We keep hearing the same thing from teaching and hospital labs: they like glass for media, but one knock on the bench means splinters and half a litre of culture on the floor. I'd like a reusable half-litre glass media bottle with breakage protection, for storing, mixing, steaming and pouring. If the glass cracks, the splinters and the liquid should stay put. Plan on 50,000 a year. We're a labware firm with glass forming, plastics and rubber moulding, machining, sheet metal, printing, coating and assembly, plus the usual outside toolmakers and finishers.

It has to hold 500 mL with at least 80 mL of headspace for shaking, and show every 100 mL to within 5%. Closed, keep it under 100 mm across and 200 mm high so it fits the racks, and under 500 g empty. It must stand on a 10 degree slope, full or empty, without tipping. Customers already own GL45 dispensers and caps, so the neck is fixed: 45 x 4 mm round thread, 42.3 mm root, 30 mm bore, and 24 mm clear below the rim.

People use it in gloves with water, media and ethanol, at 10 to 80 °C. It gets steamed again and again at 121 °C for 15 minutes, with the cap still held on but letting gas out. No pressure and no flame. Closed, it must not leak lying on its side, and closing or opening should never take more than 3 N m or more than three turns. The last drop mustn't run down into the thread after pouring. Everything that touches the liquid should come apart by hand for washing.

---

## What the bottle has to survive

- **Lifting:** 415 g empty plus 507 mL is about 0.92 kg, or 9 N, held through a wet glove.
- **Closing:** up to 3 N m. Thread and stop see most axial force when wet. At friction 0.1, with a mean thread radius of 21.8 mm and a lead angle of 1.7°, it is 3000 / (0.13 × 21.8 + 0.1 × 17) ≈ 660 N.
- **Steam:** 121 °C with the cap on but not sealing. The thread must still hold after the seal lets go.
- **Breakage:** splinters and liquid must be held wherever the glass cracks.

## Body shape and protection

| Choice | Taken | Weighed | Why it loses |
|---|---|---|---|
| Body | 86 mm glass | 70 mm | of the 580 mL, the 24 mm neck holds 17; the rest needs 175 mm at 64 mm inside. With floor, skin, neck and cap that is 207 mm, even without a shoulder |
| | | 98 mm | 100 mm with a skin, so no room is left; hard to grip in gloves, and 100 mL is only 15 mm of height |
| Protection | bonded soft skin | 4.5 mm glass wall | adds about 100 g of glass and still splinters; with a skin as well, the bottle passes 500 g |
| | | pull-on sleeve | to cover the shoulder, its 42 mm opening must stretch over 86 mm |
| Seal | plug in the bore | flat liner | tolerates any bore, but is one more piece to wash, with an edge that holds medium |
| Pouring edge | separate snap ring | lip in the glass | a glass edge thin enough to shed a drop would chip |

The inside is 80 mm across, so 100 mL takes 20 mm of height (π × 40² × 20 = 100.5 mL). The first line is 26.5 mm above the standing ring: π × 40² × 22 = 110.6 mL, less about 8 mL for the raised floor and the heel, gives 103 mL. The others follow at 20 mm steps, all on the straight wall. A small bead at the foot of the shoulder marks full, at about 507 mL. Shoulder, waist and bore hold another 110 mL or so.

The glass is 3 mm thick in the wall, 4.5 mm in the base and about 5 mm in the heel. The base is pushed up 2 mm, so the bottle stands on a ring that reaches out to 32 mm radius. Even with the centre of mass at half height, it tips only at atan(32 / 90) = 19.6°.

## Sealing in the bore, stopping on the rim

A thin plug hangs from the cap's ceiling. It is 29.8 mm across at its root, about 30.4 mm at its crest and 29.4 mm at its nose. The nose finds the mouth with 0.3 mm a side to spare. The crest is squeezed nearly 0.4 mm on the diameter, and the root stays clear of the bore so that it can give. With ±0.1 mm on both plug and bore, the squeeze runs from about 0.2 to 0.6 mm. Cooling from 20 to 10 °C takes away about 0.05 mm, so some squeeze remains.

A 0.5 mm land in the cap meets the glass rim and ends the travel. Its area is π × (17.8² − 16.3²) = 161 mm², so 660 N makes 4 MPa, well under polypropylene's yield of about 30 MPa at 20 °C and still over 10 MPa at 80 °C. The cap's mouth is then still 1 mm above the collar, so nothing else bottoms first.

The threads overlap by 10 mm, or 2.5 turns. The plug's crest leaves the bore within 2.5 mm of lift, which is 225°. After one full turn the nose is 0.5 mm above the rim, gas escapes through the play of the thread, and 1.5 turns still hold the cap.

## Keeping the last drop off the thread

The ring snaps round the rim above the thread. Its lip lies flush with the glass and reaches out to a thin edge. It is 41.2 mm across, and 41.5 mm once stretched onto the glass. That is under the 42.3 mm thread root, so caps pass over it.

Its inner bead catches 0.36 mm a side behind the rim's crest, a stretch of 2%. At 80 °C polypropylene grows about 0.17 mm a side on this radius, so the ring loosens but, as drawn, still catches by 0.19 mm a side. The tolerance of the glass rim eats into that, so its hold at 80 °C is to be tested on the smallest rims. It is no seal, so a little hot liquid may creep behind it.

## Materials and processes at 50,000 a year

| Piece | Material | Process | What it asks of the shape |
|---|---|---|---|
| Bottle | borosilicate glass 3.3 | blown in a split iron mould, bore tooled hot, annealed, printed, primed | even wall, round corners, coarse round thread |
| Safety coating | cast polyurethane | dipped on as a liquid, drained, cured upside down | smooth outline without pockets |
| Pouring ring | PP medical | injection moulded, stripped off its core | shallow bead with ramps, gate sunk in the foot |
| Cap | PP medical | injection moulded; a pin leaves the plug, then the threaded core unscrews | 0.7° draft, room for the plug to give inward |

Borosilicate expands about a third as much as soda-lime glass, so the same temperature step stresses it about a third as much. Polypropylene bears 121 °C steam and has the give that plug and ring need.

For the skin, PVC plastisol is the close rival. It has to be fused at about 175 °C, while the polyurethane cures from a liquid on the bottle. The price is that its life in steam is unproven. The skin is 1 mm thick and ends on the collar's rounded top edge, 0.5 mm below its top face, so the thread stays bare. Ending on the waist, below the collar's flare, would leave 8 mm of glass uncovered, and a break there would not be held.

The volume lines are fired in enamel on unbroken glass, because a cut in the glass would start cracks. A matching line, 0.2 mm deep, is engraved in the skin above each, which leaves 0.8 mm there.

There are no bought parts; only glass, resins, primer and enamel come in.

## Order of assembly

1. Blow, anneal and inspect the bottle.
2. Print and fire the scale.
3. Prime, dip, drain and cure the skin, then engrave its lines.
4. Press the ring down, lip upward, until it snaps in all round.
5. Screw on the cap and leak-test samples.

## Check against the brief

| Target | Verdict |
|---|---|
| 500 mL plus 80 mL headspace | Met: 507 mL at the bead, about 110 mL above it |
| Marks within 5% | Met as drawn, 3% high at the worst line. Production to be tested: 1 mm on the inside diameter moves it 2.5%, and 1 mm on the floor 5%, so either would miss. The scale must come down 0.5 mm, to centre it, and be placed by each bottle's measured fill unless the floor is held well within 1 mm |
| Under 100 x 200 mm | Met: 88 x 179.5 mm closed, 183.5 mm high with the cap backed off one turn |
| Under 500 g | Met: 415 g |
| 10° slope | Met: tips at 19° or more |
| GL45 neck | Met: 45 x 4, root 42.3, bore 30, 24 mm clear |
| Three turns at most | Met: 2.5 |
| 3 N m at most | To be tested. The plug presses on the bore with an estimated 260 N; 0.25 × 260 N × 15 mm ≈ 1 N m of drag, perhaps 1.5 N m at the largest squeeze |
| No leak on its side | To be tested |
| Cap held on and venting in steam | Met: 1.5 turns still hold after one turn back |
| Repeated steam, 10 to 80 °C, media and ethanol | Glass and polypropylene suit it; the skin's life in steam, at 80 °C and in ethanol is to be tested |
| Splinters and liquid held | Missed at the neck; to be tested elsewhere |
| No drop in the thread | To be tested |
| Use in gloves | To be tested wet, on the 88 mm body and the ribbed cap |
| Comes apart by hand | Cap yes. Ring to be tested: an estimated 105 N if pulled squarely, so it is pried off one side first |

**Weak spots, of which neck, ring and plug stay open:**

- The plug needs a 30 mm bore held to ±0.1 mm. On GL45 ware with a 29 mm bore this cap won't close.
- The neck carries no skin, so a break there, or a crack that runs up into it, is not held. Before release the neck must stay whole when the closed cap is knocked hard against the bench, because a crack there leaks out through the play of the thread. Bore and thread root fix its wall at (42.3 − 30) / 2 = 6.15 mm along the thread, so it can't be made thicker there. In the ring's groove, above the thread, it is only (36.9 − 30) / 2 = 3.45 mm. How hard a knock this wall takes, and how the cap could soften it, has still to be worked out. As the brief wants splinters and liquid held, the buyer must also be asked whether a bare neck will do; the answer isn't in yet.
- In steam the ring may let go of its groove; it then rests on top of the thread, under the cap. Before release it must be shown to grip again once cool, or get a deeper catch.
- A cap tightened hot may leave the plug with a permanent set, so after steaming it is tightened only once cool. For use at 80 °C the plug must pass a leak test before release, closed at 80 °C and cooled to 10 °C, or give way to the flat liner, with one more piece to wash.
- Ketones and chlorinated solvents harm the skin.

The model doesn't have these changes yet: its scale still sits 0.5 mm too high, its neck is still bare, unstrengthened glass, its ring has no deeper catch, and its cap still has the plug, not the flat liner.

design.py (build123d, millimetres) builds the pieces and their assembly, and ends with product, the parts list, where each made piece names the folder of its shop programs. Its other words: bodies: what moves as one, the first standing still; joins: how the copies of a body hold; joints: a tree, each at 0 in the pose drawn; holds_by: the pair that keeps a setting, or hand, or load; stops: copies that meet at the end of a range; order: each copy with the way it comes from, and how far; show: about six seconds of the product at work; comes_out: pulls right out; in_place: wound, tied or threaded where it sits; carries: the load of its use; yearly: how many are made in a year; spec: the ratings, loads, sizes and flows of such a product.

FILE: design.py

from math import radians, tan

from build123d import *


# Thread of neck and cap: GL45, DIN 168-1; round, 44.7 in 45.3, and gas vents through that play; drawn plain
THREAD_D, THREAD_ROOT_D, PITCH = 45, 42.3, 4
TURNS = 2.5  # from the stop until the cap is free

# Bottle; heights are from the standing ring of the glass
BODY_R, HEIGHT = 43, 176
WALL, BASE = 3, 4.5
PUSH_UP, PUSH_UP_R, STAND_R = 2, 14, 28  # concave base inside the standing ring
HEEL = 11
SHOULDER_Z = 101
BEAD_R, BEAD_Z, BEAD_H = 40.2, 107.5, 4  # marks full capacity
WAIST_R, WAIST_Z = 21, 140.5
COLLAR_R, COLLAR_H = 25, 5.5
NECK_CLEAR, BORE_D = 24, 30  # GL45: rim to collar, and bore, which is tooled hot to +-0.1 and straight up to the rim
THREAD_LENGTH = 13
RIM_D, RIM_H, RIM_ROUND = 37.4, 4, 0.5  # the seat of the pouring ring, above the thread
CATCH, RAMP_H = 0.25, 1.3  # depth of its groove, and height of each ramp: lead-in, catch and run-out
COLLAR_TOP = HEIGHT - NECK_CLEAR
COLLAR_Z = COLLAR_TOP - COLLAR_H
THREAD_TOP = HEIGHT - RIM_H
THREAD_END = THREAD_TOP - THREAD_LENGTH

# Graduation: 100, 200, 300 and 400 mL, fired in enamel on unbroken glass; its lines are engraved in the skin above
TICKS, TICK_Z, TICK_STEP = 4, 26.5, 20
TICK_ARC, TICK_R, TICK_DEPTH = 26, 0.35, 0.2
SCALE_TURN = -83

# Safety coating: dipped on as a liquid and cured on the primed glass, so that it bonds and follows it without a seam
SKIN = 1  # its thickness
SKIN_TOP = COLLAR_TOP - 0.5  # the dip line, on the collar's rounded top edge

# Cap; heights are from its mouth
CAP_D, CAP_H, CAP_EDGE = 54, 25.5, 1.2
BAND_H, SKIRT_R = 5, 25
RIBS, RIB_R, RIB_PROUD, RIB_TOP = 40, 1.6, 0.9, 24.5
PANEL_D, PANEL_DEPTH = 31, 0.2
DIMPLE_D, DIMPLE_DEPTH, PIP_D = 6, 0.3, 1.6  # round the gate
DRAFT = 0.7
CAP_TOP = 2
MOUTH_D, MOUTH_H = 49, 2.5
LAND_D, LAND_W, LAND_H = 32.6, 1.5, 0.5  # stops on the glass rim
SEAL_H = 3  # GL45: the crest of the plug below the ceiling
SQUEEZE = 0.4  # of that crest in the bore, on the diameter; 0.2 to 0.6 over the tolerances
PLUG_D, PLUG_WALL = 29.8, 0.6  # its root clears the bore, so that it can give
PLUG_H, NOSE_D = 4, 29.4  # its nose finds a plain mouth
NOSE_BORE_R = PLUG_D / 2 - PLUG_WALL + PLUG_H * tan(radians(DRAFT))  # the plug is straight inside, with draft
CEILING = CAP_H - CAP_TOP
CAP_Z = HEIGHT + LAND_H - CEILING
CAP_THREAD_Z = THREAD_TOP - TURNS * PITCH - CAP_Z

# Pouring ring; heights are from its foot. It fills its groove and lies flush with the rim; it is no seal, and comes off for washing
RING_H, RING_WALL = 3 * RAMP_H, 0.4
LIP_D, LIP_H, LIP_EDGE = 41.2, 1, 0.4  # passes inside the crests of the cap's thread
RING_GRIP = 0.3  # on the diameter of its seat
POCKET_R, POCKET_H = 5, 0.5  # in its foot; keeps the gate's vestige off the glass
RING_Z = HEIGHT - RING_H

# Half sections of the glass: (r, z) or (r, z, corner radius)
GLASS_OUTSIDE = [
    (0, PUSH_UP), (PUSH_UP_R, PUSH_UP, 10), (STAND_R, 0, 20),  # base
    (BODY_R, 0, HEEL), (BODY_R, SHOULDER_Z, 22),  # wall
    (BEAD_R, BEAD_Z, 5), (BEAD_R - 0.5, BEAD_Z + BEAD_H, 10),  # capacity bead
    (WAIST_R, WAIST_Z, 10),  # shoulder
    (WAIST_R, COLLAR_Z - 1, 2), (COLLAR_R, COLLAR_Z + 1.5, 2.5), (COLLAR_R, COLLAR_TOP, 2),  # collar
    (THREAD_ROOT_D / 2, COLLAR_TOP, 1), (THREAD_ROOT_D / 2, THREAD_END - 2, 2),  # neck
    (THREAD_D / 2, THREAD_END), (THREAD_D / 2, THREAD_TOP),  # thread
    (RIM_D / 2 - 0.1, THREAD_TOP, 0.3), (RIM_D / 2 - CATCH, HEIGHT - 2 * RAMP_H, 1),  # ring groove
    (RIM_D / 2, HEIGHT - RAMP_H, 1), (RIM_D / 2 - CATCH, HEIGHT, 0.3), (0, HEIGHT),  # rim
]
GLASS_ROOM = [
    (0, BASE + PUSH_UP), (PUSH_UP_R, BASE + PUSH_UP, 10 + BASE), (STAND_R, BASE, 20 - BASE),  # floor
    (BODY_R - WALL, BASE, HEEL - 1), (BODY_R - WALL, SHOULDER_Z - 0.5, 22 - WALL),  # wall
    (BEAD_R - WALL, BEAD_Z - 0.5, 5 + WALL), (BEAD_R - 0.5 - WALL, BEAD_Z + BEAD_H - 1, 10 - WALL),  # capacity bead
    (WAIST_R - WALL - 0.5, WAIST_Z - 0.5, 12), (BORE_D / 2, COLLAR_TOP, 20),  # shoulder
    (BORE_D / 2, HEIGHT, RIM_ROUND),  # bore and mouth
    (BORE_D / 2 + 2, HEIGHT), (BORE_D / 2 + 2, HEIGHT + 1), (0, HEIGHT + 1),
]


def half_section(corners):
    """A face from (r, z) corners; a third number rounds that corner."""
    with BuildSketch() as section:
        Polygon(*[corner[:2] for corner in corners], align=None)
        for r, z, *radius in corners:
            if radius:
                fillet(section.vertices().sort_by_distance((r, z, 0))[0], *radius)
    return section.sketch


def make_bottle():
    with BuildPart() as bottle:
        with BuildSketch(Plane.XZ):
            add(half_section(GLASS_OUTSIDE))
            add(half_section(GLASS_ROOM), mode=Mode.SUBTRACT)
        revolve(axis=Axis.Z)
    return bottle.part


def make_coating():
    with BuildPart() as coating:
        with BuildSketch(Plane.XZ):
            glass = half_section(GLASS_OUTSIDE)
            offset(glass, amount=SKIN)
            add(glass, mode=Mode.SUBTRACT)
            Rectangle(BODY_R + 2 * SKIN, 2 * SKIN_TOP, align=(Align.MIN, Align.CENTER), mode=Mode.INTERSECT)
        revolve(axis=Axis.Z)
        # Round-bottomed graduation lines, centred on +x
        with BuildSketch(Plane.XZ.rotated((0, 0, -TICK_ARC / 2))):
            with Locations(*[(BODY_R + SKIN + TICK_R - TICK_DEPTH, TICK_Z + i * TICK_STEP) for i in range(TICKS)]):
                Circle(TICK_R)
        revolve(axis=Axis.Z, revolution_arc=TICK_ARC, mode=Mode.SUBTRACT)
    return coating.part


def make_cap():
    slope = tan(radians(DRAFT))
    panel = CAP_H - PANEL_DEPTH
    dimple = panel - DIMPLE_DEPTH
    root_r, seal_r, nose_r = PLUG_D / 2, (BORE_D + SQUEEZE) / 2, NOSE_D / 2
    seal_z, nose_z = CEILING - SEAL_H, CEILING - PLUG_H
    land_r, land_z = LAND_D / 2, CEILING - LAND_H
    with BuildPart() as cap:
        # Outside
        with BuildSketch(Plane.XZ):
            add(half_section([
                (0, 0), (CAP_D / 2, 0), (CAP_D / 2 - BAND_H * slope, BAND_H, 0.5),  # band
                (SKIRT_R, BAND_H), (SKIRT_R - (CAP_H - BAND_H) * slope, CAP_H, CAP_EDGE),  # skirt
                (PANEL_D / 2 + PANEL_DEPTH, CAP_H), (PANEL_D / 2, panel),  # top and panel
                (DIMPLE_D / 2, panel), (PIP_D / 2, dimple), (PIP_D / 2, CAP_H), (0, CAP_H),  # gate
            ]))
        revolve(axis=Axis.Z)
        # Grip ribs with round heads, leaning with the skirt
        with BuildPart(mode=Mode.PRIVATE) as rib:
            with Locations(Location((SKIRT_R + RIB_PROUD - RIB_R, 0, BAND_H - 0.1), (0, -DRAFT, 0))):
                Cylinder(RIB_R, RIB_TOP - BAND_H, align=(Align.CENTER, Align.CENTER, Align.MIN))
            fillet(rib.edges().sort_by(Axis.Z)[-1], 1)
        with PolarLocations(0, RIBS):
            add(rib.part)
        # Inside
        with BuildSketch(Plane.XZ):
            add(half_section([
                (0, CEILING), (0, 0), (MOUTH_D / 2, 0),
                (MOUTH_D / 2 - 0.1, MOUTH_H), (THREAD_D / 2 + 0.5, BAND_H),  # lead-in
                (THREAD_D / 2, CAP_THREAD_Z), (THREAD_D / 2, CEILING, 1),  # thread
                (land_r + LAND_W + 0.2, CEILING, 0.3), (land_r + LAND_W, land_z),  # stop land
                (land_r, land_z), (land_r - 0.2, CEILING, 0.3),
                (root_r, CEILING, 0.3), (seal_r, seal_z, 0.5), (nose_r, nose_z, 0.2),  # plug
                (NOSE_BORE_R, nose_z), (root_r - PLUG_WALL, CEILING, 0.5),
            ]))
        revolve(axis=Axis.Z, mode=Mode.SUBTRACT)
    return cap.part


def make_ring():
    seat_r = (RIM_D - RING_GRIP) / 2
    outer_r = seat_r + RING_WALL
    with BuildPart() as ring:
        with BuildSketch(Plane.XZ):
            add(half_section([
                (seat_r, 0), (outer_r, 0), (outer_r + 0.05, RING_H - LIP_H, 0.6),  # sleeve
                (LIP_D / 2, RING_H - LIP_EDGE), (LIP_D / 2, RING_H),  # lip
                (seat_r - CATCH, RING_H), (seat_r, 2 * RAMP_H, 1),  # seat on the rim
                (seat_r - CATCH, RAMP_H, 1),  # bead, above its lead-in
            ]))
        revolve(axis=Axis.Z)
        # Gate pocket, on +x
        with BuildSketch(Plane.YZ):
            with Locations((0, POCKET_H - POCKET_R)):
                Circle(POCKET_R)
        extrude(amount=LIP_D / 2, mode=Mode.SUBTRACT)
    return ring.part


if __name__ == "__main__":
    # Plug and ring are drawn relaxed, so they overlap the glass by their squeeze
    assembly = Compound(children=[
        Location((0, 0, SKIN), (0, 0, SCALE_TURN)) * make_bottle(),  # Bottle-1
        Location((0, 0, SKIN), (0, 0, SCALE_TURN)) * make_coating(),  # Safety coating-1
        Location((0, 0, SKIN + RING_Z)) * make_ring(),  # Pouring ring-1
        Location((0, 0, SKIN + CAP_Z)) * make_cap(),  # Cap-1
    ])

NECK_THREAD = {"male": True, "d": THREAD_D, "pitch": PITCH, "from": [0, 0, THREAD_END], "to": [0, 0, THREAD_TOP]}
CAP_THREAD = {"male": False, "d": THREAD_D, "pitch": PITCH, "from": [0, 0, CAP_THREAD_Z], "to": [0, 0, CEILING - 1]}
FREE = 360 * TURNS
PLUG_FREE = 360 * (SEAL_H - LAND_H) / PITCH  # degrees until the plug lets go
LOOSEN = [[0, 1400], [15, 1000], [PLUG_FREE - 30, 1000], [PLUG_FREE, 20]]  # N mm: breakaway, then the plug's drag
CAP_GRIP = [SKIRT_R + RIB_PROUD, 0, SKIN + CAP_Z + CAP_H / 2]
ON_CAP = {"joint": "cap", "grip": "Cap-1", "at": CAP_GRIP, "hold": "Safety coating-1", "by": [["Cap-1", "Bottle-1"]],
          "source": "peaks from a closure torque guide for plastic bottles; drag worked"}
ON_WALL = {"mate": "bench", "grip": "Safety coating-1", "at": [BODY_R + SKIN, 0, HEIGHT / 2], "by": ["weight"], "source": "worked"}

product = {
    "name": "Coated media bottle, 500 mL, GL45",
    "yearly": 50000,
    "pieces": {
        "Bottle": {"folder": "bottle", "material": "borosilicate glass 3.3", "finish": "clear", "threads": [NECK_THREAD]},
        "Safety coating": {"folder": "coating", "material": "cast polyurethane", "finish": "clear"},
        "Pouring ring": {"folder": "ring", "material": "PP medical", "finish": "clear"},
        "Cap": {"folder": "cap", "material": "PP medical", "finish": "#0a7828 plastic", "threads": [CAP_THREAD]},
    },
    "bodies": {"bottle": ["Bottle-1", "Safety coating-1", "Pouring ring-1"], "cap": ["Cap-1"]},
    "joins": [["Safety coating-1", "Bottle-1", "overmould"], ["Pouring ring-1", "Bottle-1", "snap"]],
    "joints": [{"name": "cap", "type": "screw", "on": "bottle", "moves": "cap", "at": [0, 0, SKIN + HEIGHT], "axis": [0, 0, 1],
                "pitch": PITCH, "range": [0, FREE], "comes_out": True, "holds_by": ["Cap-1", "Bottle-1"]}],
    "stops": [{"joint": "cap", "at": 0, "between": ["Cap-1", "Bottle-1"]}],
    "order": [
        {"put": ["Bottle-1"]},
        {"put": ["Safety coating-1"], "in_place": "poured"},
        {"put": ["Pouring ring-1"], "from": [0, 0, 1], "travel": 10},
        {"put": ["Cap-1"], "from": [0, 0, 1], "travel": 30},  # screwed for the last 10 mm
    ],
    "show": [{"move": {"cap": FREE}, "seconds": 3}, {"move": {"cap": 0}, "seconds": 3}],
    "carries": [{"on": ["Bottle-1"], "newtons": 5}],  # 500 mL of water
    "spec": {
        "size": [88, 88, 180], "grams": 415,
        "mates": [["Bottle-1", "GL45 neck"], ["Cap-1", "GL45 cap"]],
        "wetted": ["Bottle-1", "Cap-1", "Pouring ring-1"],
        "meets": ["water", "ethanol", "autoclave"], "range_c": [10, 121],  # over 80 only for 15 minutes, cap loose
        "loads": [{"joint": "cap", "newton_metres": 2.7}],
        "acts": [
            {"act": "screw cap open", "from": 0, "to": FREE, **ON_CAP, "curve": [*LOOSEN, [FREE, 10]]},
            {"act": "set cap aside", "mate": "bench", "from": 0, "to": 25, "grip": "Cap-1", "at": CAP_GRIP,
             "hold": "Safety coating-1", "by": ["weight"], "curve": [[0, 0.13], [25, 0.13]], "source": "worked"},
            {"act": "lift", "from": 0, "to": 100, **ON_WALL, "curve": [[0, 0], [1, 3.9], [100, 3.9]]},
            # Newtons held, against degrees of tilt
            {"act": "pour from full", "from": 0, "to": 125, **ON_WALL,
             "curve": [[0, 8.8], [70, 8.8], [80, 7.2], [90, 5.4], [100, 4.3], [125, 3.9]]},
            {"act": "screw cap close", "from": FREE, "to": 0, **ON_CAP,
             "curve": [[FREE, 10], [PLUG_FREE, 20], [PLUG_FREE - 40, 1150], [PLUG_FREE - 60, 1000], [15, 1000], [0, 2600]]},
            {"act": "vent for steaming", "from": 0, "to": 360, **ON_CAP, "curve": [*LOOSEN, [360, 10]]},
        ],
    },
}
